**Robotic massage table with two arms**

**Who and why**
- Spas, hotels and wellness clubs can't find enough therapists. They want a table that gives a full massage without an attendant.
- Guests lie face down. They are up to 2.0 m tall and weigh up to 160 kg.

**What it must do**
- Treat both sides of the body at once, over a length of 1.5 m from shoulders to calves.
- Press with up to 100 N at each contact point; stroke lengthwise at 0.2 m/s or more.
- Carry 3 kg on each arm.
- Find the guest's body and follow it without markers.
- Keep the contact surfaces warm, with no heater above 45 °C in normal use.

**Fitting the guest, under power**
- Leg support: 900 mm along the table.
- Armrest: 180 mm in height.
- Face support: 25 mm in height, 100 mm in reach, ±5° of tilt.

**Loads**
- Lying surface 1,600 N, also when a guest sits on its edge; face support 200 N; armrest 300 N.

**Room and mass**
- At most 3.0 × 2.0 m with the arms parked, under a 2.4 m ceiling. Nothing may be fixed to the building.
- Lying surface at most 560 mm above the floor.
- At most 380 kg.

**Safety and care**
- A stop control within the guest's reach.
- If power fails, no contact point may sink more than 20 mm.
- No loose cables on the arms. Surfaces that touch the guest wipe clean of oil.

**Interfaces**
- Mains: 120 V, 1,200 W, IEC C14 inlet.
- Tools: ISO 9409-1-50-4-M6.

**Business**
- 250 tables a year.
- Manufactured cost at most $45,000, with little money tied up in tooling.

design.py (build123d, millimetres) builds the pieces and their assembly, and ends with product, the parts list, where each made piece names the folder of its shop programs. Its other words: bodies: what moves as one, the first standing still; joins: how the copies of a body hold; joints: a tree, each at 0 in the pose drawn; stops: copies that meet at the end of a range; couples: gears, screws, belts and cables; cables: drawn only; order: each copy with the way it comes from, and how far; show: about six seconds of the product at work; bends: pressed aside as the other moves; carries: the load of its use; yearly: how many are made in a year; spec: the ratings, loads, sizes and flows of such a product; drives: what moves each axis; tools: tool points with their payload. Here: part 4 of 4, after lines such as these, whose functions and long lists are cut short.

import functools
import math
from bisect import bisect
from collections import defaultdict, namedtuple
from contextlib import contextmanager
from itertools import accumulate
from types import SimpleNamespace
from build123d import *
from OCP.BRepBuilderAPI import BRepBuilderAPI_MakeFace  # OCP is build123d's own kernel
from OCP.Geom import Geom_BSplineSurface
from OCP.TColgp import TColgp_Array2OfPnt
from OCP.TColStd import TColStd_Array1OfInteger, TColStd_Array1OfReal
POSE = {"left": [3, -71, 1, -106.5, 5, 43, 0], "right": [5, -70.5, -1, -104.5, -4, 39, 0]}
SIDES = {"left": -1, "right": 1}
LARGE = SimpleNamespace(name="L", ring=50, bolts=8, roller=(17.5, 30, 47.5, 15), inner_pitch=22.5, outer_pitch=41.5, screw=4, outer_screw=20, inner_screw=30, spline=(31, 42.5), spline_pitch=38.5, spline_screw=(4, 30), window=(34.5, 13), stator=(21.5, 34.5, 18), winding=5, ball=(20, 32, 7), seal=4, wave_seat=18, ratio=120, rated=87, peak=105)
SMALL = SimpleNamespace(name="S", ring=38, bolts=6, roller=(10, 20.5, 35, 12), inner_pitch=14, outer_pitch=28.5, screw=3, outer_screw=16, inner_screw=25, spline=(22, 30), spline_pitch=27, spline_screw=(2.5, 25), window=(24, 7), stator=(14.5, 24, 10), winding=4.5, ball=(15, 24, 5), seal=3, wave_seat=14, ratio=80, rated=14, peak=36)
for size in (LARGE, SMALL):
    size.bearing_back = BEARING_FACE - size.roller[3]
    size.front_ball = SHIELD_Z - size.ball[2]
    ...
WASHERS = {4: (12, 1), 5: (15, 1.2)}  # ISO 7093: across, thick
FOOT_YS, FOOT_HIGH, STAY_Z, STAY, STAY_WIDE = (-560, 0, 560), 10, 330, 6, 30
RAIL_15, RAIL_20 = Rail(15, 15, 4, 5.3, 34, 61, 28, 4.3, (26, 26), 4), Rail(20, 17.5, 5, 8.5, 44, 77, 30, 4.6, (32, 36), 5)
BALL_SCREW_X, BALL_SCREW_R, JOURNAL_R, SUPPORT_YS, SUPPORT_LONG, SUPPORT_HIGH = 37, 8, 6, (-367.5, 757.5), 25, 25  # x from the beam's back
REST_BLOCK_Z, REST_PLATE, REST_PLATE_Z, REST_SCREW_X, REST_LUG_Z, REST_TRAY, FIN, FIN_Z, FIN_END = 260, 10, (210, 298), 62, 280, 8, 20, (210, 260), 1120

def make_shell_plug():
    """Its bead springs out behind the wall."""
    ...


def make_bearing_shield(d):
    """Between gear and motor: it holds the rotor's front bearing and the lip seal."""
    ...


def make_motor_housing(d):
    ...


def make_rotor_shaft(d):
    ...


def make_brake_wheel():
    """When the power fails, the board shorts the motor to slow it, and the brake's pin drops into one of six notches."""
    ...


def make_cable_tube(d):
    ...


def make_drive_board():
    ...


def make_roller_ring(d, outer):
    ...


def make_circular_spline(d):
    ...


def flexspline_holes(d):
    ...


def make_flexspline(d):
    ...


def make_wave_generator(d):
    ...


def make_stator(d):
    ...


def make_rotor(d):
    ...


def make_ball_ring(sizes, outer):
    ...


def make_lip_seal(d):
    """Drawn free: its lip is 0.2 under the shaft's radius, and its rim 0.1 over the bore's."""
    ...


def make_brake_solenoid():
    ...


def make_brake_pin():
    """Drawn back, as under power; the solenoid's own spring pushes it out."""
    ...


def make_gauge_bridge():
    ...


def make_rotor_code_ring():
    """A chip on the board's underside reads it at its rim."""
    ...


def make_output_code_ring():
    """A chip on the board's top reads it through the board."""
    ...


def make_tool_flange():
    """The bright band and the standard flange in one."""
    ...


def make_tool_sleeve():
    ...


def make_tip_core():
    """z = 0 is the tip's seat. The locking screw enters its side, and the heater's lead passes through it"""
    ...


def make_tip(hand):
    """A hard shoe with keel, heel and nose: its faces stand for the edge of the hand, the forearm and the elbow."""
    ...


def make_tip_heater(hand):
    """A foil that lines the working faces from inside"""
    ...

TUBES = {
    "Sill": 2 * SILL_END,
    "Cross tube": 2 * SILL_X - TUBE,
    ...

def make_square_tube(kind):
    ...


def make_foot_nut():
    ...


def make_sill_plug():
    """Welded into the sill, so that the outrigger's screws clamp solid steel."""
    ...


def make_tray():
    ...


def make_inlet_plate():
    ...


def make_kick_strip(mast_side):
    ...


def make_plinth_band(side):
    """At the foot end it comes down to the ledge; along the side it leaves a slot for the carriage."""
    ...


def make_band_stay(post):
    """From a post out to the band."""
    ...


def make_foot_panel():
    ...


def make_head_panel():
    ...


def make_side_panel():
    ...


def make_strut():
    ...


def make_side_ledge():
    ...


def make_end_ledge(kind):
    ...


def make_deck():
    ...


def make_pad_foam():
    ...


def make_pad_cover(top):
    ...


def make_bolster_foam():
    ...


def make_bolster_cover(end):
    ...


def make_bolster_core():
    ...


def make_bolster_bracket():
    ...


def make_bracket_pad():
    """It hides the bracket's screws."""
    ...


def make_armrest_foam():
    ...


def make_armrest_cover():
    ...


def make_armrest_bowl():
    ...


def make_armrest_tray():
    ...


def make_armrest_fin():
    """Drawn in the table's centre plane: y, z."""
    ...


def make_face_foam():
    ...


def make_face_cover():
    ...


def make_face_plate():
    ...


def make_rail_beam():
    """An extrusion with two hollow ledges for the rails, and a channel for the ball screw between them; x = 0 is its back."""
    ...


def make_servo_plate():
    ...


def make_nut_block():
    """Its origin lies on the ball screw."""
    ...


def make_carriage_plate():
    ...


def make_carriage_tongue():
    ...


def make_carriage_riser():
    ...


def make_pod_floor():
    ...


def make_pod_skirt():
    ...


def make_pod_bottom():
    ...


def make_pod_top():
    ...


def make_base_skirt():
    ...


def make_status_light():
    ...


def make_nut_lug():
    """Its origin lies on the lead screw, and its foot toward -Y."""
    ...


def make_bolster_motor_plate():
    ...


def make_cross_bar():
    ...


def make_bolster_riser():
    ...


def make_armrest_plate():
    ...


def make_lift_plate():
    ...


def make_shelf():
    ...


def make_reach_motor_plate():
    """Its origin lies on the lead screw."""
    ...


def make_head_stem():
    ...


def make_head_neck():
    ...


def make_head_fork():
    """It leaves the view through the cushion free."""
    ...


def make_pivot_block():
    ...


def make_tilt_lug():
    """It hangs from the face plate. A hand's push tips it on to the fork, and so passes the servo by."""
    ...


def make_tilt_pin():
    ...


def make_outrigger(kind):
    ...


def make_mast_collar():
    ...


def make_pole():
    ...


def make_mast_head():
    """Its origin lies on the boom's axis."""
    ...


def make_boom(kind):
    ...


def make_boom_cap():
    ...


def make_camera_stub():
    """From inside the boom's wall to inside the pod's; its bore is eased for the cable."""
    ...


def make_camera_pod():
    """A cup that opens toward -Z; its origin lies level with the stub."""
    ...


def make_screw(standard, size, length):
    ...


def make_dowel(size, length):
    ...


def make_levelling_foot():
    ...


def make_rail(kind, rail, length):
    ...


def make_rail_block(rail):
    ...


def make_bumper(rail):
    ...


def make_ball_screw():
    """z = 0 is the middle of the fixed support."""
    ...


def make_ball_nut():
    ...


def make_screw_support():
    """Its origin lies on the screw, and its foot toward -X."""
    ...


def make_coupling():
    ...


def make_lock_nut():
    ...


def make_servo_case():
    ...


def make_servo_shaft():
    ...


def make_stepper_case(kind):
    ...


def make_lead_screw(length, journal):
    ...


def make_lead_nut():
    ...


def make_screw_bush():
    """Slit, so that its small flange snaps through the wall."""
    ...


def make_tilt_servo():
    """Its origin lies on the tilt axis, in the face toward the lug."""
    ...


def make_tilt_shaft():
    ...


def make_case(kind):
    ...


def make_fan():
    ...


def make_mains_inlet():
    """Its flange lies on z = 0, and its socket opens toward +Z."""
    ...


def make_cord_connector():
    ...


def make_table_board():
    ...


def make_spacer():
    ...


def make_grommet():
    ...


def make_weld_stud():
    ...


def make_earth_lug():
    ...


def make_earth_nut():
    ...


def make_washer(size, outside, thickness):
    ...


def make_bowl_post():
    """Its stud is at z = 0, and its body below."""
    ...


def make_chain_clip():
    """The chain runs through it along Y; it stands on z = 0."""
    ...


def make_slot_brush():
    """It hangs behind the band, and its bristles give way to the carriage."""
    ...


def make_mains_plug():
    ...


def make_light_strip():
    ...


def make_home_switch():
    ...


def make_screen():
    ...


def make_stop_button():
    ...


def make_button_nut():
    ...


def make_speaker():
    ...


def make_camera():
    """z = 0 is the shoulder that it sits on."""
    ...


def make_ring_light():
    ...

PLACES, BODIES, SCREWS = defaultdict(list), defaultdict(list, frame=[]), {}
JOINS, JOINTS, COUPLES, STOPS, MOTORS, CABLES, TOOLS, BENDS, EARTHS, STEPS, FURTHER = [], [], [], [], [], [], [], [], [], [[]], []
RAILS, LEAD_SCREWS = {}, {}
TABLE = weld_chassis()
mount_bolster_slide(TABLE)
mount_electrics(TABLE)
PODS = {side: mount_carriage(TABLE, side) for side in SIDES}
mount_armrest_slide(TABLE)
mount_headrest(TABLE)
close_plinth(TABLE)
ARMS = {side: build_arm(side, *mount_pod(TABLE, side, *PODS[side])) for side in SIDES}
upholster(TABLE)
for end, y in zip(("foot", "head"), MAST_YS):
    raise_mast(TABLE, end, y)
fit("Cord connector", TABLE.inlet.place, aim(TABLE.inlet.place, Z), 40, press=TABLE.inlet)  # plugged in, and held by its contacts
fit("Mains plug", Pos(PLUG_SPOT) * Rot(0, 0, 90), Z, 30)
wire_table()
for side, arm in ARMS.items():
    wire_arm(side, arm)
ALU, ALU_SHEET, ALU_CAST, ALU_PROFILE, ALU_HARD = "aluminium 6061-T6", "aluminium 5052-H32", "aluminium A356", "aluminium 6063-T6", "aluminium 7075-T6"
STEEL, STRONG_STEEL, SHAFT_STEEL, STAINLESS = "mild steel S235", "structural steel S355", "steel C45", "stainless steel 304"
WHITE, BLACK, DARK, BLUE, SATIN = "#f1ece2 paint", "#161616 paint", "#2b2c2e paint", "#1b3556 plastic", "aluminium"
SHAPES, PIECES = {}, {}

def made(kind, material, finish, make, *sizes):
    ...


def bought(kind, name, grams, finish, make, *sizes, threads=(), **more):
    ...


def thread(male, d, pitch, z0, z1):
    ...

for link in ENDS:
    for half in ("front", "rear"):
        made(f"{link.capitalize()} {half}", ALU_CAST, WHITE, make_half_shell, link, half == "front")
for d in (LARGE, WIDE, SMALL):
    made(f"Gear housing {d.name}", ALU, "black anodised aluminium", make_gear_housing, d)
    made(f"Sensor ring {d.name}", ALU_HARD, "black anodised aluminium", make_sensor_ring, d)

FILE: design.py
# The output bearings have the sizes and bolt circles of RU66 and RU42, but plain holes in the inner ring where those have threads
for d, gear, roller, ball, kit, grams in [(LARGE, "size 25, 120:1", "35 x 95 x 15", 6804, "69 x 18, 48 V, delta winding, 1.25 Nm at 12 A", (140, 130, 130, 390, 230, 270, 70)), (SMALL, "size 17, 80:1", "20 x 70 x 12", 6802, "48 x 10, 48 V, 0.3 Nm at 3 A, 0.7 Nm at 7 A", (65, 45, 40, 190, 100, 65, 21))]:
    made(f"Motor housing {d.name}", ALU, SATIN, make_motor_housing, d)
    made(f"Bearing shield {d.name}", ALU, SATIN, make_bearing_shield, d)
    made(f"Rotor shaft {d.name}", SHAFT_STEEL, "steel", make_rotor_shaft, d)
    made(f"Cable tube {d.name}", STAINLESS, "stainless steel", make_cable_tube, d)
    bought(f"Circular spline {d.name}", f"strain wave gear set {gear}", grams[0], "steel", make_circular_spline, d)
    bought(f"Flexspline {d.name}", f"strain wave gear set {gear}", grams[1], "steel", make_flexspline, d, threads=flexspline_holes(d))
    bought(f"Wave generator {d.name}", f"strain wave gear set {gear}", grams[2], "steel", make_wave_generator, d)
    for ring, weight in zip(("outer", "inner"), grams[3:5]):
        bought(f"Output bearing {ring} {d.name}", f"crossed roller bearing {roller}", weight, "steel", make_roller_ring, d, ring == "outer")
        bought(f"Rotor bearing {ring} {d.name}", f"BEARING {ball}", None, None, make_ball_ring, d.ball, ring == "outer")
    bought(f"Stator {d.name}", f"frameless motor kit {kit}", grams[5], "copper", make_stator, d)
    bought(f"Rotor {d.name}", f"frameless motor kit {kit}", grams[6], "nickel", make_rotor, d)
    bought(f"Lip seal {d.name}", f"shaft seal {d.ball[0]} x {d.ball[0] + 6} x {d.seal} NBR", 1, "black rubber", make_lip_seal, d, material="rubber NBR")
made("Brake wheel", SHAFT_STEEL, "steel", make_brake_wheel)
made("Drive board", "FR4", "green", make_drive_board)
bought("Shell plug", "rubber blanking plug for a 10 mm hole", 0.7, "black rubber", make_shell_plug, material="rubber EPDM")
made("Tool flange", ALU, "chrome", make_tool_flange)
made("Tool sleeve", ALU, WHITE, make_tool_sleeve)
made("Tip core", ALU, SATIN, make_tip_core)
for side, sign in SIDES.items():
    made(f"{side.capitalize()} tip", "PA12", WHITE, make_tip, -sign)
    bought(f"{side.capitalize()} tip heater", f"silicone foil heater 48 V 15 W with thermistor, 45 C thermostat and 65 C thermal fuse, {side} pattern", 15, "#b5452c rubber", make_tip_heater, -sign, material="silicone", flexible=True)
for kind, grams, make in [("Brake solenoid", 3, make_brake_solenoid), ("Brake pin", 0.7, make_brake_pin)]:
    bought(kind, "tubular solenoid actuator 48 V 1.5 W with its return spring, 3 mm stroke", grams, "steel", make)
bought("Gauge bridge", "strain gauge full bridge 1 kohm", 0.1, "#c98a2b plastic", make_gauge_bridge)
bought("Rotor code ring", "magnetic encoder ring 22 x 32 x 2, N35H, 20 poles on its face", 6, "black plastic", make_rotor_code_ring)
bought("Output code ring", "magnetic encoder ring 10 x 19 x 1.6, N48H, 2 poles on its face", 2, "black plastic", make_output_code_ring)
for kind, size, length in [("Ring dowel", 4, 10), ("Flange dowel", 6, 12), ("Base dowel", 6, 20)]:
    bought(kind, f"ISO2338 {size}x{length}", None, None, make_dowel, size, length)

# chassis and plinth
for kind in TUBES:
    made(kind, STRONG_STEEL if kind == "Top beam" else STEEL, BLACK, make_square_tube, kind)
for post in ("middle", "head", "foot"):
    made(f"{post.capitalize()} stay", STEEL, BLACK, make_band_stay, post)
for side in SIDES:
    made(f"{side.capitalize()} kick strip", STEEL, BLACK, make_kick_strip, side == "right")
    made(f"{side.capitalize()} band", STEEL, BLACK, make_plinth_band, SIDES[side])
for kind, make in [("Foot nut", make_foot_nut), ("Sill plug", make_sill_plug), ("Tray", make_tray), ("Inlet plate", make_inlet_plate), ("Bolster motor plate", make_bolster_motor_plate), ("Strut", make_strut)]:
    made(kind, STEEL, BLACK, make)
for kind, make in [("Side panel", make_side_panel), ("Head panel", make_head_panel), ("Foot panel", make_foot_panel), ("Pod skirt", make_pod_skirt), ("Pod bottom", make_pod_bottom)]:
    made(kind, ALU_SHEET, SATIN, make)
made("Side ledge", ALU_SHEET, BLACK, make_side_ledge)
for kind in ("Head ledge", "Foot ledge"):
    made(kind, ALU_SHEET, BLACK, make_end_ledge, kind)
bought("Levelling foot", "levelling foot M10 x 45, 44 across, with a locking patch", 70, "black plastic", make_levelling_foot, threads=[thread(True, 10, 1.5, 55, FOOT_HIGH)])
bought("Light strip", "LED strip 24 V 10 W in a channel, warm white", 140, "#ffd9a0 plastic", make_light_strip)

# carriages
made("Rail beam", ALU_PROFILE, SATIN, make_rail_beam)
for kind, make in [("Servo plate", make_servo_plate), ("Nut block", make_nut_block), ("Carriage plate", make_carriage_plate), ("Pod floor", make_pod_floor)]:
    made(kind, ALU, SATIN, make)
made("Carriage tongue", ALU, "black anodised aluminium", make_carriage_tongue)
made("Carriage riser", ALU, "black anodised aluminium", make_carriage_riser)
made("Pod top", "ABS", "#1a1a1a plastic", make_pod_top)
made("Base skirt", "ABS", "#f1ece2 plastic", make_base_skirt)
bought("Status light", "LED light bar 48 V 0.5 W", 2, "#fffbe8 plastic", make_status_light)
for kind, (rail, length) in RAILS.items():
    bought(kind, f"profile rail HGR{rail.size} x {length:g}", round(length * {15: 1.45, 20: 2.21}[rail.size]), "steel", make_rail, kind, rail, length)
for rail, grams in ((RAIL_15, 180), (RAIL_20, 300)):
    bought(f"Block {rail.size}", f"linear guide block HGH{rail.size}CA", grams, "steel", make_rail_block, rail)
    bought(f"Bumper {rail.size}", f"bumper 12 x 4 on a steel sleeve, for M{rail.screw}", 1, "black plastic", make_bumper, rail)
bought("Ball screw", "ball screw 16 x 10", 1600, "steel", make_ball_screw, threads=[thread(True, 12, 1, -23, -SUPPORT_LONG / 2)])
bought("Lock nut", "bearing lock nut M12 x 1", 15, "blackened steel", make_lock_nut, threads=[thread(False, 12, 1, 0, 8)])
bought("Ball nut", "ball screw 16 x 10", 190, "steel", make_ball_nut)
bought("Screw support", "ball screw support BK12 with its bearings", 400, "blackened steel", make_screw_support)
bought("Coupling", "clamp coupling 32 x 41, bores 10 and 14", 60, SATIN, make_coupling)
bought("Servo case", "servo motor 48 V 400 W with brake, encoder and driver", 1600, BLACK, make_servo_case)
bought("Servo shaft", "servo motor 48 V 400 W with brake, encoder and driver", 180, "steel", make_servo_shaft)
bought("Home switch", "inductive proximity switch 24 V, 4 mm range", 10, "#e07b1a plastic", make_home_switch)
bought("Chain clip", "end clip for an 18 mm drag chain", 5, "black plastic", make_chain_clip)
bought("Slot brush", "self-adhesive brush strip, 30 high", 30, "black plastic", make_slot_brush, material="PA6", flexible=True)

# bolster, armrest and headrest
STEPPER = "NEMA 23 lead screw stepper Tr12x2, 24 V 3 A, with encoder and driver"
bought("Stepper case", STEPPER, 650, BLACK, make_stepper_case, "Stepper case")
bought("Lead nut", STEPPER, 45, "brass", make_lead_nut)
for kind, (length, journal) in LEAD_SCREWS.items():
    bought(kind, STEPPER, round(0.75 * (length + 44)), "stainless steel", make_lead_screw, length, journal)
bought("Screw bush", "plastic clip bearing 8 x 10 for 3 mm sheet", 0.4, "#d8d0b8 plastic", make_screw_bush, material="acetal (POM)", flexible=True)
bought("Tilt servo", "worm gear servo 24 V 5 Nm with a 7 Nm slip clutch", 150, BLACK, make_tilt_servo)
bought("Tilt shaft", "worm gear servo 24 V 5 Nm with a 7 Nm slip clutch", 10, "steel", make_tilt_shaft)
for kind, make in [("Nut lug", make_nut_lug), ("Cross bar", make_cross_bar), ("Bolster riser", make_bolster_riser), ("Bolster core", make_bolster_core), ("Lift plate", make_lift_plate), ("Shelf", make_shelf), ("Reach motor plate", make_reach_motor_plate)]:
    made(kind, ALU, SATIN, make)
for kind, make in [("Head neck", make_head_neck), ("Head fork", make_head_fork), ("Face plate", make_face_plate), ("Armrest tray", make_armrest_tray)]:
    made(kind, ALU, DARK, make)
for kind, make in [("Tilt lug", make_tilt_lug), ("Pivot block", make_pivot_block)]:
    made(kind, ALU, "black anodised aluminium", make)
made("Tilt pin", STAINLESS, "stainless steel", make_tilt_pin)
made("Head stem", STEEL, DARK, make_head_stem)
made("Armrest plate", STRONG_STEEL, DARK, make_armrest_plate)
made("Armrest fin", STRONG_STEEL, DARK, make_armrest_fin)
bought("Bowl post", "hexagon spacer M4 x 45, male and female", 13, "zinc steel", make_bowl_post, threads=[thread(True, 4, 0.7, REST_TRAY - 1, 0)])
made("Bolster bracket", ALU_SHEET, "#16283f paint", make_bolster_bracket)
made("Armrest bowl", "ABS", BLUE, make_armrest_bowl)
made("Deck", "plywood", "plywood", make_deck)
for kind, make in [("Pad foam", make_pad_foam), ("Bolster foam", make_bolster_foam), ("Armrest foam", make_armrest_foam), ("Face foam", make_face_foam)]:
    made(kind, "foam", "#3a3f4a plastic", make)
for kind, *model in [("Pad cover", make_pad_cover, True), ("Pad lower cover", make_pad_cover, False), ("Bolster cover", make_bolster_cover, False), ("Bolster end cover", make_bolster_cover, True), ("Armrest cover", make_armrest_cover), ("Face cover", make_face_cover), ("Bracket pad", make_bracket_pad)]:
    made(kind, "leather", BLUE, *model)  # synthetic leather, polyurethane on a knitted back

# masts
for end in ("Foot", "Head"):
    made(f"{end} outrigger", STEEL, DARK, make_outrigger, f"{end} outrigger")
    made(f"{end} boom", ALU_PROFILE, SATIN, make_boom, f"{end} boom")
made("Pole", ALU_PROFILE, SATIN, make_pole)
for kind, make in [("Mast collar", make_mast_collar), ("Mast head", make_mast_head), ("Boom cap", make_boom_cap), ("Camera stub", make_camera_stub), ("Camera pod", make_camera_pod)]:
    made(kind, ALU, SATIN, make)
bought("Camera", "infrared depth camera module 5 V 3 W, USB", 120, "black plastic", make_camera)
bought("Ring light", "LED ring light 24 V 4 W", 25, "#fff3d6 plastic", make_ring_light)

# electrics
for kind, name, grams in [("Arm controller", "robot controller, 2U case, 100-240 V in, 48 V 600 W out", 7000), ("Computer", "industrial computer 24 V 90 W", 2200), ("Supply 48 V", "power supply 100-240 V to 48 V 600 W, with terminal cover", 950), ("Supply 24 V", "power supply 100-240 V to 24 V 350 W, with terminal cover", 760), ("Safety relay", "two-channel safety relay with contactors 24 V 25 A", 400)]:
    bought(kind, name, grams, DARK, make_case, kind)
bought("Mains terminals", "mains terminal block L N PE, 250 V 16 A", 120, "#8a8d90 plastic", make_case, "Mains terminals")
made("Table board", "FR4", "green", make_table_board)
bought("Spacer", "nylon spacer 3.4 x 6 x 8", 0.2, "white plastic", make_spacer)
bought("Grommet", "rubber grommet for a 28 mm hole", 3, "black rubber", make_grommet, material="rubber EPDM")
for metal, grams, material in [("Steel", 1.9, STEEL), ("Aluminium", 0.7, ALU_SHEET)]:
    bought(f"{metal} stud", f"{metal.lower()} flanged weld stud M4 x 8 for the earth wire", grams, "steel" if material is STEEL else SATIN, make_weld_stud, threads=[thread(True, 4, 0.7, 8, 1)], material=material)
bought("Toothed washer", "toothed lock washer DIN 6797 for M4", 0.1, "zinc steel", make_washer, 4, 8, 0.5)
bought("Earth nut", "ISO4032 M4", None, None, make_earth_nut)
for size, (outside, thickness) in WASHERS.items():
    bought(f"Large washer M{size}", f"large washer ISO 7093 for M{size}", round(0.0055 * outside**2 * thickness, 1), "zinc steel", make_washer, size, outside, thickness)
bought("Earth lug", "ring terminal M4 for the earth wire", 1, "brass", make_earth_lug)
bought("Mains plug", "mains plug 120 V 15 A, earthed, with its power cord", 30, "black plastic", make_mains_plug)
bought("Cord connector", "IEC C13 connector 250 V 10 A on the power cord", 25, "black plastic", make_cord_connector)
bought("Fan", "fan 80 x 25, 24 V 2 W, with finger guard", 90, "black plastic", make_fan)
bought("Mains inlet", "IEC C14 mains inlet 250 V 10 A with switch, fuse and filter", 70, "black plastic", make_mains_inlet)
bought("Screen", "touchscreen 13 inch 24 V 12 W", 800, "#0b1420 plastic", make_screen)

bought("Stop button", "emergency stop button 22 mm, two NC contacts", 50, "#c0281e plastic", make_stop_button, threads=[thread(True, 22, 1.5, 0, -16)])
bought("Button nut", "panel nut M22 x 1.5", 4, "black plastic", make_button_nut, threads=[thread(False, 22, 1.5, 0, -6)])
bought("Speaker", "loudspeaker 40 mm 8 ohm 3 W", 35, "black plastic", make_speaker)
for kind, (standard, size, length) in SCREWS.items():
    bought(kind, f"{standard} M{size:g}x{length}", None, None if standard == "ISO4762" else "blackened steel", make_screw, standard, size, length)


@functools.cache
def piece(kind):
    return SHAPES[kind]()


if __name__ == "__main__":
    assembly = Compound(children=[
        *[place * piece("Base front") for place in PLACES["Base front"]],  # Base front
        *[place * piece("Base rear") for place in PLACES["Base rear"]],  # Base rear
        *[place * piece("Shoulder front") for place in PLACES["Shoulder front"]],  # Shoulder front
        *[place * piece("Shoulder rear") for place in PLACES["Shoulder rear"]],  # Shoulder rear
        *[place * piece("Elbow front") for place in PLACES["Elbow front"]],  # Elbow front
        *[place * piece("Elbow rear") for place in PLACES["Elbow rear"]],  # Elbow rear
        *[place * piece("Forearm front") for place in PLACES["Forearm front"]],  # Forearm front
        *[place * piece("Forearm rear") for place in PLACES["Forearm rear"]],  # Forearm rear
        *[place * piece("Wrist front") for place in PLACES["Wrist front"]],  # Wrist front
        *[place * piece("Wrist rear") for place in PLACES["Wrist rear"]],  # Wrist rear
        *[place * piece("Gear housing L") for place in PLACES["Gear housing L"]],  # Gear housing L
        *[place * piece("Sensor ring L") for place in PLACES["Sensor ring L"]],  # Sensor ring L
        *[place * piece("Gear housing W") for place in PLACES["Gear housing W"]],  # Gear housing W
        *[place * piece("Sensor ring W") for place in PLACES["Sensor ring W"]],  # Sensor ring W
        *[place * piece("Gear housing S") for place in PLACES["Gear housing S"]],  # Gear housing S
        *[place * piece("Sensor ring S") for place in PLACES["Sensor ring S"]],  # Sensor ring S
        *[place * piece("Motor housing L") for place in PLACES["Motor housing L"]],  # Motor housing L
        *[place * piece("Bearing shield L") for place in PLACES["Bearing shield L"]],  # Bearing shield L
        *[place * piece("Rotor shaft L") for place in PLACES["Rotor shaft L"]],  # Rotor shaft L
        *[place * piece("Cable tube L") for place in PLACES["Cable tube L"]],  # Cable tube L
        *[place * piece("Circular spline L") for place in PLACES["Circular spline L"]],  # Circular spline L
        *[place * piece("Flexspline L") for place in PLACES["Flexspline L"]],  # Flexspline L
        *[place * piece("Wave generator L") for place in PLACES["Wave generator L"]],  # Wave generator L
        *[place * piece("Output bearing outer L") for place in PLACES["Output bearing outer L"]],  # Output bearing outer L
        *[place * piece("Rotor bearing outer L") for place in PLACES["Rotor bearing outer L"]],  # Rotor bearing outer L
        *[place * piece("Output bearing inner L") for place in PLACES["Output bearing inner L"]],  # Output bearing inner L
        *[place * piece("Rotor bearing inner L") for place in PLACES["Rotor bearing inner L"]],  # Rotor bearing inner L
        *[place * piece("Stator L") for place in PLACES["Stator L"]],  # Stator L
        *[place * piece("Rotor L") for place in PLACES["Rotor L"]],  # Rotor L
        *[place * piece("Lip seal L") for place in PLACES["Lip seal L"]],  # Lip seal L
        *[place * piece("Motor housing S") for place in PLACES["Motor housing S"]],  # Motor housing S
        *[place * piece("Bearing shield S") for place in PLACES["Bearing shield S"]],  # Bearing shield S
        *[place * piece("Rotor shaft S") for place in PLACES["Rotor shaft S"]],  # Rotor shaft S
        *[place * piece("Cable tube S") for place in PLACES["Cable tube S"]],  # Cable tube S
        *[place * piece("Circular spline S") for place in PLACES["Circular spline S"]],  # Circular spline S
        *[place * piece("Flexspline S") for place in PLACES["Flexspline S"]],  # Flexspline S
        *[place * piece("Wave generator S") for place in PLACES["Wave generator S"]],  # Wave generator S
        *[place * piece("Output bearing outer S") for place in PLACES["Output bearing outer S"]],  # Output bearing outer S
        *[place * piece("Rotor bearing outer S") for place in PLACES["Rotor bearing outer S"]],  # Rotor bearing outer S
        *[place * piece("Output bearing inner S") for place in PLACES["Output bearing inner S"]],  # Output bearing inner S
        *[place * piece("Rotor bearing inner S") for place in PLACES["Rotor bearing inner S"]],  # Rotor bearing inner S
        *[place * piece("Stator S") for place in PLACES["Stator S"]],  # Stator S
        *[place * piece("Rotor S") for place in PLACES["Rotor S"]],  # Rotor S
        *[place * piece("Lip seal S") for place in PLACES["Lip seal S"]],  # Lip seal S
        *[place * piece("Brake wheel") for place in PLACES["Brake wheel"]],  # Brake wheel
        *[place * piece("Drive board") for place in PLACES["Drive board"]],  # Drive board
        *[place * piece("Shell plug") for place in PLACES["Shell plug"]],  # Shell plug
        *[place * piece("Tool flange") for place in PLACES["Tool flange"]],  # Tool flange
        *[place * piece("Tool sleeve") for place in PLACES["Tool sleeve"]],  # Tool sleeve
        *[place * piece("Tip core") for place in PLACES["Tip core"]],  # Tip core
        *[place * piece("Left tip") for place in PLACES["Left tip"]],  # Left tip
        *[place * piece("Left tip heater") for place in PLACES["Left tip heater"]],  # Left tip heater
        *[place * piece("Right tip") for place in PLACES["Right tip"]],  # Right tip
        *[place * piece("Right tip heater") for place in PLACES["Right tip heater"]],  # Right tip heater
        *[place * piece("Brake solenoid") for place in PLACES["Brake solenoid"]],  # Brake solenoid
        *[place * piece("Brake pin") for place in PLACES["Brake pin"]],  # Brake pin
        *[place * piece("Gauge bridge") for place in PLACES["Gauge bridge"]],  # Gauge bridge
        *[place * piece("Rotor code ring") for place in PLACES["Rotor code ring"]],  # Rotor code ring
        *[place * piece("Output code ring") for place in PLACES["Output code ring"]],  # Output code ring
        *[place * piece("Ring dowel") for place in PLACES["Ring dowel"]],  # Ring dowel
        *[place * piece("Flange dowel") for place in PLACES["Flange dowel"]],  # Flange dowel
        *[place * piece("Base dowel") for place in PLACES["Base dowel"]],  # Base dowel
        *[place * piece("Sill") for place in PLACES["Sill"]],  # Sill
        *[place * piece("Cross tube") for place in PLACES["Cross tube"]],  # Cross tube
        *[place * piece("Head spur") for place in PLACES["Head spur"]],  # Head spur
        *[place * piece("Foot spur") for place in PLACES["Foot spur"]],  # Foot spur
        *[place * piece("Left head post") for place in PLACES["Left head post"]],  # Left head post
        *[place * piece("Right head post") for place in PLACES["Right head post"]],  # Right head post
        *[place * piece("Middle post") for place in PLACES["Middle post"]],  # Middle post
        *[place * piece("Short post") for place in PLACES["Short post"]],  # Short post
        *[place * piece("Foot post") for place in PLACES["Foot post"]],  # Foot post
        *[place * piece("Top beam") for place in PLACES["Top beam"]],  # Top beam
        *[place * piece("Foot bridge") for place in PLACES["Foot bridge"]],  # Foot bridge
        *[place * piece("Middle stay") for place in PLACES["Middle stay"]],  # Middle stay
        *[place * piece("Head stay") for place in PLACES["Head stay"]],  # Head stay
        *[place * piece("Foot stay") for place in PLACES["Foot stay"]],  # Foot stay
        *[place * piece("Left kick strip") for place in PLACES["Left kick strip"]],  # Left kick strip
        *[place * piece("Left band") for place in PLACES["Left band"]],  # Left band
        *[place * piece("Right kick strip") for place in PLACES["Right kick strip"]],  # Right kick strip
        *[place * piece("Right band") for place in PLACES["Right band"]],  # Right band
        *[place * piece("Foot nut") for place in PLACES["Foot nut"]],  # Foot nut
        *[place * piece("Sill plug") for place in PLACES["Sill plug"]],  # Sill plug
        *[place * piece("Tray") for place in PLACES["Tray"]],  # Tray
        *[place * piece("Inlet plate") for place in PLACES["Inlet plate"]],  # Inlet plate
        *[place * piece("Bolster motor plate") for place in PLACES["Bolster motor plate"]],  # Bolster motor plate
        *[place * piece("Strut") for place in PLACES["Strut"]],  # Strut
        *[place * piece("Side panel") for place in PLACES["Side panel"]],  # Side panel
        *[place * piece("Head panel") for place in PLACES["Head panel"]],  # Head panel
        *[place * piece("Foot panel") for place in PLACES["Foot panel"]],  # Foot panel
        *[place * piece("Pod skirt") for place in PLACES["Pod skirt"]],  # Pod skirt
        *[place * piece("Pod bottom") for place in PLACES["Pod bottom"]],  # Pod bottom
        *[place * piece("Side ledge") for place in PLACES["Side ledge"]],  # Side ledge
        *[place * piece("Head ledge") for place in PLACES["Head ledge"]],  # Head ledge
        *[place * piece("Foot ledge") for place in PLACES["Foot ledge"]],  # Foot ledge
        *[place * piece("Levelling foot") for place in PLACES["Levelling foot"]],  # Levelling foot
        *[place * piece("Light strip") for place in PLACES["Light strip"]],  # Light strip
        *[place * piece("Rail beam") for place in PLACES["Rail beam"]],  # Rail beam
        *[place * piece("Servo plate") for place in PLACES["Servo plate"]],  # Servo plate
        *[place * piece("Nut block") for place in PLACES["Nut block"]],  # Nut block
        *[place * piece("Carriage plate") for place in PLACES["Carriage plate"]],  # Carriage plate
        *[place * piece("Pod floor") for place in PLACES["Pod floor"]],  # Pod floor
        *[place * piece("Carriage tongue") for place in PLACES["Carriage tongue"]],  # Carriage tongue
        *[place * piece("Carriage riser") for place in PLACES["Carriage riser"]],  # Carriage riser
        *[place * piece("Pod top") for place in PLACES["Pod top"]],  # Pod top
        *[place * piece("Base skirt") for place in PLACES["Base skirt"]],  # Base skirt
        *[place * piece("Status light") for place in PLACES["Status light"]],  # Status light
        *[place * piece("Bolster rail") for place in PLACES["Bolster rail"]],  # Bolster rail
        *[place * piece("Carriage rail") for place in PLACES["Carriage rail"]],  # Carriage rail
        *[place * piece("Armrest rail") for place in PLACES["Armrest rail"]],  # Armrest rail
        *[place * piece("Lift rail") for place in PLACES["Lift rail"]],  # Lift rail
        *[place * piece("Reach rail") for place in PLACES["Reach rail"]],  # Reach rail
        *[place * piece("Block 15") for place in PLACES["Block 15"]],  # Block 15
        *[place * piece("Bumper 15") for place in PLACES["Bumper 15"]],  # Bumper 15
        *[place * piece("Block 20") for place in PLACES["Block 20"]],  # Block 20
        *[place * piece("Bumper 20") for place in PLACES["Bumper 20"]],  # Bumper 20
        *[place * piece("Ball screw") for place in PLACES["Ball screw"]],  # Ball screw
        *[place * piece("Lock nut") for place in PLACES["Lock nut"]],  # Lock nut
        *[place * piece("Ball nut") for place in PLACES["Ball nut"]],  # Ball nut
        *[place * piece("Screw support") for place in PLACES["Screw support"]],  # Screw support
        *[place * piece("Coupling") for place in PLACES["Coupling"]],  # Coupling
        *[place * piece("Servo case") for place in PLACES["Servo case"]],  # Servo case
        *[place * piece("Servo shaft") for place in PLACES["Servo shaft"]],  # Servo shaft
        *[place * piece("Home switch") for place in PLACES["Home switch"]],  # Home switch
        *[place * piece("Chain clip") for place in PLACES["Chain clip"]],  # Chain clip
        *[place * piece("Slot brush") for place in PLACES["Slot brush"]],  # Slot brush
        *[place * piece("Stepper case") for place in PLACES["Stepper case"]],  # Stepper case
        *[place * piece("Lead nut") for place in PLACES["Lead nut"]],  # Lead nut
        *[place * piece("Bolster screw") for place in PLACES["Bolster screw"]],  # Bolster screw
        *[place * piece("Armrest screw") for place in PLACES["Armrest screw"]],  # Armrest screw
        *[place * piece("Head lift screw") for place in PLACES["Head lift screw"]],  # Head lift screw
        *[place * piece("Head reach screw") for place in PLACES["Head reach screw"]],  # Head reach screw
        *[place * piece("Screw bush") for place in PLACES["Screw bush"]],  # Screw bush
        *[place * piece("Tilt servo") for place in PLACES["Tilt servo"]],  # Tilt servo
        *[place * piece("Tilt shaft") for place in PLACES["Tilt shaft"]],  # Tilt shaft
        *[place * piece("Nut lug") for place in PLACES["Nut lug"]],  # Nut lug
        *[place * piece("Cross bar") for place in PLACES["Cross bar"]],  # Cross bar
        *[place * piece("Bolster riser") for place in PLACES["Bolster riser"]],  # Bolster riser
        *[place * piece("Bolster core") for place in PLACES["Bolster core"]],  # Bolster core
        *[place * piece("Lift plate") for place in PLACES["Lift plate"]],  # Lift plate
        *[place * piece("Shelf") for place in PLACES["Shelf"]],  # Shelf
        *[place * piece("Reach motor plate") for place in PLACES["Reach motor plate"]],  # Reach motor plate
        *[place * piece("Head neck") for place in PLACES["Head neck"]],  # Head neck
        *[place * piece("Head fork") for place in PLACES["Head fork"]],  # Head fork
        *[place * piece("Face plate") for place in PLACES["Face plate"]],  # Face plate
        *[place * piece("Armrest tray") for place in PLACES["Armrest tray"]],  # Armrest tray
        *[place * piece("Tilt lug") for place in PLACES["Tilt lug"]],  # Tilt lug
        *[place * piece("Pivot block") for place in PLACES["Pivot block"]],  # Pivot block
        *[place * piece("Tilt pin") for place in PLACES["Tilt pin"]],  # Tilt pin
        *[place * piece("Head stem") for place in PLACES["Head stem"]],  # Head stem
        *[place * piece("Armrest plate") for place in PLACES["Armrest plate"]],  # Armrest plate
        *[place * piece("Armrest fin") for place in PLACES["Armrest fin"]],  # Armrest fin
        *[place * piece("Bowl post") for place in PLACES["Bowl post"]],  # Bowl post
        *[place * piece("Bolster bracket") for place in PLACES["Bolster bracket"]],  # Bolster bracket
        *[place * piece("Armrest bowl") for place in PLACES["Armrest bowl"]],  # Armrest bowl
        *[place * piece("Deck") for place in PLACES["Deck"]],  # Deck
        *[place * piece("Pad foam") for place in PLACES["Pad foam"]],  # Pad foam
        *[place * piece("Bolster foam") for place in PLACES["Bolster foam"]],  # Bolster foam
        *[place * piece("Armrest foam") for place in PLACES["Armrest foam"]],  # Armrest foam
        *[place * piece("Face foam") for place in PLACES["Face foam"]],  # Face foam
        *[place * piece("Pad cover") for place in PLACES["Pad cover"]],  # Pad cover
        *[place * piece("Pad lower cover") for place in PLACES["Pad lower cover"]],  # Pad lower cover
        *[place * piece("Bolster cover") for place in PLACES["Bolster cover"]],  # Bolster cover
        *[place * piece("Bolster end cover") for place in PLACES["Bolster end cover"]],  # Bolster end cover
        *[place * piece("Armrest cover") for place in PLACES["Armrest cover"]],  # Armrest cover
        *[place * piece("Face cover") for place in PLACES["Face cover"]],  # Face cover
        *[place * piece("Bracket pad") for place in PLACES["Bracket pad"]],  # Bracket pad
        *[place * piece("Foot outrigger") for place in PLACES["Foot outrigger"]],  # Foot outrigger
        *[place * piece("Foot boom") for place in PLACES["Foot boom"]],  # Foot boom
        *[place * piece("Head outrigger") for place in PLACES["Head outrigger"]],  # Head outrigger
        *[place * piece("Head boom") for place in PLACES["Head boom"]],  # Head boom
        *[place * piece("Pole") for place in PLACES["Pole"]],  # Pole
        *[place * piece("Mast collar") for place in PLACES["Mast collar"]],  # Mast collar
        *[place * piece("Mast head") for place in PLACES["Mast head"]],  # Mast head
        *[place * piece("Boom cap") for place in PLACES["Boom cap"]],  # Boom cap
        *[place * piece("Camera stub") for place in PLACES["Camera stub"]],  # Camera stub
        *[place * piece("Camera pod") for place in PLACES["Camera pod"]],  # Camera pod
        *[place * piece("Camera") for place in PLACES["Camera"]],  # Camera
        *[place * piece("Ring light") for place in PLACES["Ring light"]],  # Ring light
        *[place * piece("Arm controller") for place in PLACES["Arm controller"]],  # Arm controller
        *[place * piece("Computer") for place in PLACES["Computer"]],  # Computer
        *[place * piece("Supply 48 V") for place in PLACES["Supply 48 V"]],  # Supply 48 V
        *[place * piece("Supply 24 V") for place in PLACES["Supply 24 V"]],  # Supply 24 V
        *[place * piece("Safety relay") for place in PLACES["Safety relay"]],  # Safety relay
        *[place * piece("Mains terminals") for place in PLACES["Mains terminals"]],  # Mains terminals
        *[place * piece("Table board") for place in PLACES["Table board"]],  # Table board
        *[place * piece("Spacer") for place in PLACES["Spacer"]],  # Spacer
        *[place * piece("Grommet") for place in PLACES["Grommet"]],  # Grommet
        *[place * piece("Steel stud") for place in PLACES["Steel stud"]],  # Steel stud
        *[place * piece("Aluminium stud") for place in PLACES["Aluminium stud"]],  # Aluminium stud
        *[place * piece("Toothed washer") for place in PLACES["Toothed washer"]],  # Toothed washer
        *[place * piece("Earth nut") for place in PLACES["Earth nut"]],  # Earth nut
        *[place * piece("Large washer M4") for place in PLACES["Large washer M4"]],  # Large washer M4
        *[place * piece("Large washer M5") for place in PLACES["Large washer M5"]],  # Large washer M5
        *[place * piece("Earth lug") for place in PLACES["Earth lug"]],  # Earth lug
        *[place * piece("Mains plug") for place in PLACES["Mains plug"]],  # Mains plug
        *[place * piece("Cord connector") for place in PLACES["Cord connector"]],  # Cord connector
        *[place * piece("Fan") for place in PLACES["Fan"]],  # Fan
        *[place * piece("Mains inlet") for place in PLACES["Mains inlet"]],  # Mains inlet
        *[place * piece("Screen") for place in PLACES["Screen"]],  # Screen
        *[place * piece("Stop button") for place in PLACES["Stop button"]],  # Stop button
        *[place * piece("Button nut") for place in PLACES["Button nut"]],  # Button nut
        *[place * piece("Speaker") for place in PLACES["Speaker"]],  # Speaker
        *[place * piece("Screw M4x16") for place in PLACES["Screw M4x16"]],  # Screw M4x16
        *[place * piece("Screw M4x25") for place in PLACES["Screw M4x25"]],  # Screw M4x25
        *[place * piece("Screw M5x20") for place in PLACES["Screw M5x20"]],  # Screw M5x20
        *[place * piece("Screw M4x12") for place in PLACES["Screw M4x12"]],  # Screw M4x12
        *[place * piece("Screw M6x75") for place in PLACES["Screw M6x75"]],  # Screw M6x75
        *[place * piece("Screw M3x5") for place in PLACES["Screw M3x5"]],  # Screw M3x5
        *[place * piece("Screw M3x30") for place in PLACES["Screw M3x30"]],  # Screw M3x30
        *[place * piece("Screw M3x6") for place in PLACES["Screw M3x6"]],  # Screw M3x6
        *[place * piece("Screw M3x14") for place in PLACES["Screw M3x14"]],  # Screw M3x14
        *[place * piece("Screw M6x40") for place in PLACES["Screw M6x40"]],  # Screw M6x40
        *[place * piece("Screw M6x20") for place in PLACES["Screw M6x20"]],  # Screw M6x20
        *[place * piece("Screw M5x16") for place in PLACES["Screw M5x16"]],  # Screw M5x16
        *[place * piece("Screw M5x30") for place in PLACES["Screw M5x30"]],  # Screw M5x30
        *[place * piece("Screw M6x25") for place in PLACES["Screw M6x25"]],  # Screw M6x25
        *[place * piece("Screw M3x10") for place in PLACES["Screw M3x10"]],  # Screw M3x10
        *[place * piece("Screw M8x16") for place in PLACES["Screw M8x16"]],  # Screw M8x16
        *[place * piece("Screw M5x14") for place in PLACES["Screw M5x14"]],  # Screw M5x14
        *[place * piece("Screw M4x10") for place in PLACES["Screw M4x10"]],  # Screw M4x10
        *[place * piece("Screw M10x25") for place in PLACES["Screw M10x25"]],  # Screw M10x25
        *[place * piece("Screw M4x20") for place in PLACES["Screw M4x20"]],  # Screw M4x20
        *[place * piece("Screw M6x16") for place in PLACES["Screw M6x16"]],  # Screw M6x16
        *[place * piece("Screw M6x65") for place in PLACES["Screw M6x65"]],  # Screw M6x65
        *[place * piece("Screw M4x14") for place in PLACES["Screw M4x14"]],  # Screw M4x14
        *[place * piece("Countersunk screw M4x10") for place in PLACES["Countersunk screw M4x10"]],  # Countersunk screw M4x10
        *[place * piece("Set screw M5x16") for place in PLACES["Set screw M5x16"]],  # Set screw M5x16
        *[place * piece("Screw M8x80") for place in PLACES["Screw M8x80"]],  # Screw M8x80
        *[place * piece("Screw M8x30") for place in PLACES["Screw M8x30"]],  # Screw M8x30
        *[place * piece("Screw M3x8") for place in PLACES["Screw M3x8"]],  # Screw M3x8
        *[place * piece("Screw M5x12") for place in PLACES["Screw M5x12"]],  # Screw M5x12
        *[place * piece("Screw M4x30") for place in PLACES["Screw M4x30"]],  # Screw M4x30
        *[place * piece("Screw M2.5x6") for place in PLACES["Screw M2.5x6"]],  # Screw M2.5x6
        *[place * piece("Screw M2.5x25") for place in PLACES["Screw M2.5x25"]],  # Screw M2.5x25
        *[place * piece("Screw M3x16") for place in PLACES["Screw M3x16"]],  # Screw M3x16
        *[place * piece("Screw M3x25") for place in PLACES["Screw M3x25"]],  # Screw M3x25
        *[place * piece("Screw M3x12") for place in PLACES["Screw M3x12"]],  # Screw M3x12
        *[place * piece("Set screw M5x10") for place in PLACES["Set screw M5x10"]],  # Set screw M5x10
        *[place * piece("Countersunk screw M6x25") for place in PLACES["Countersunk screw M6x25"]],  # Countersunk screw M6x25
        *[place * piece("Countersunk screw M6x20") for place in PLACES["Countersunk screw M6x20"]],  # Countersunk screw M6x20
        *[place * piece("Screw M8x45") for place in PLACES["Screw M8x45"]],  # Screw M8x45
        *[place * piece("Screw M10x55") for place in PLACES["Screw M10x55"]],  # Screw M10x55
        *[place * piece("Set screw M8x8") for place in PLACES["Set screw M8x8"]],  # Set screw M8x8
        *[place * piece("Set screw M6x12") for place in PLACES["Set screw M6x12"]],  # Set screw M6x12
        *[place * piece("Countersunk screw M3x8") for place in PLACES["Countersunk screw M3x8"]],  # Countersunk screw M3x8
    ])


def stroke(angles, carriage, seconds):
    """Both arms work as mirror images; angles are the left arm's, counted from the stretched pose."""
    move = {f"{side} J{k + 1}": angle * (1 if k % 2 else -s) - POSE[side][k] for side, s in SIDES.items() for k, angle in enumerate(angles)}
    return {"move": {**move, **{side + " carriage": carriage for side in SIDES}}, "seconds": seconds}


product = {
    "name": "Robotic massage table",
    "yearly": 250,
    "pieces": PIECES,
    "bodies": dict(BODIES),
    "joins": JOINS,
    "joints": JOINTS,
    "stops": STOPS,
    "couples": COUPLES,
    "drives": MOTORS,
    "tools": TOOLS,
    "bends": BENDS,
    "cables": CABLES,
    "order": STEPS[0],
    "show": [
        {"move": {"bolster": -380, "armrest": -70, "head lift": 15, "head reach": 45, "head tilt": 5}, "seconds": 1.5},  # the table fits itself to the guest
        stroke([2, -36, 0, -120, 0, 84, 0], 0, 1.5),  # the tips come over the shoulders
        stroke([-2, -36, 12, -131, -1, 95, -10], 0, 0.8),
        stroke([6, -34, -18, -133, 4, 98, -25], -550, 2.4),  # down both sides of the spine
        stroke([17, -50, -30, -140, -19, 108, 45], -550, 1),  # round the hips
        stroke([-5, -35, 20, -129, 0, 93, 10], -100, 2),
        {"move": {drive["joint"]: 0 for drive in MOTORS}, "seconds": 2},
    ],
    "carries": [{"on": [TABLE.pad_cover.name], "newtons": 1600}, {"on": [TABLE.face_foam.name], "newtons": 200}, {"on": [TABLE.rest_foam.name], "newtons": 300}],
    "spec": {
        "grams": 320000,
        "volts": 120,
        "watts": 1200,
        "loads": [{"on": tool["on"], "newtons": 100, "way": [0, 0, 1]} for tool in TOOLS],
        "mates": [["Tool flange-1", "PCD 50"], ["Tool flange-2", "PCD 50"]],
        "hot": {"Left tip heater-1": 45, "Right tip heater-1": 45},
    },
}
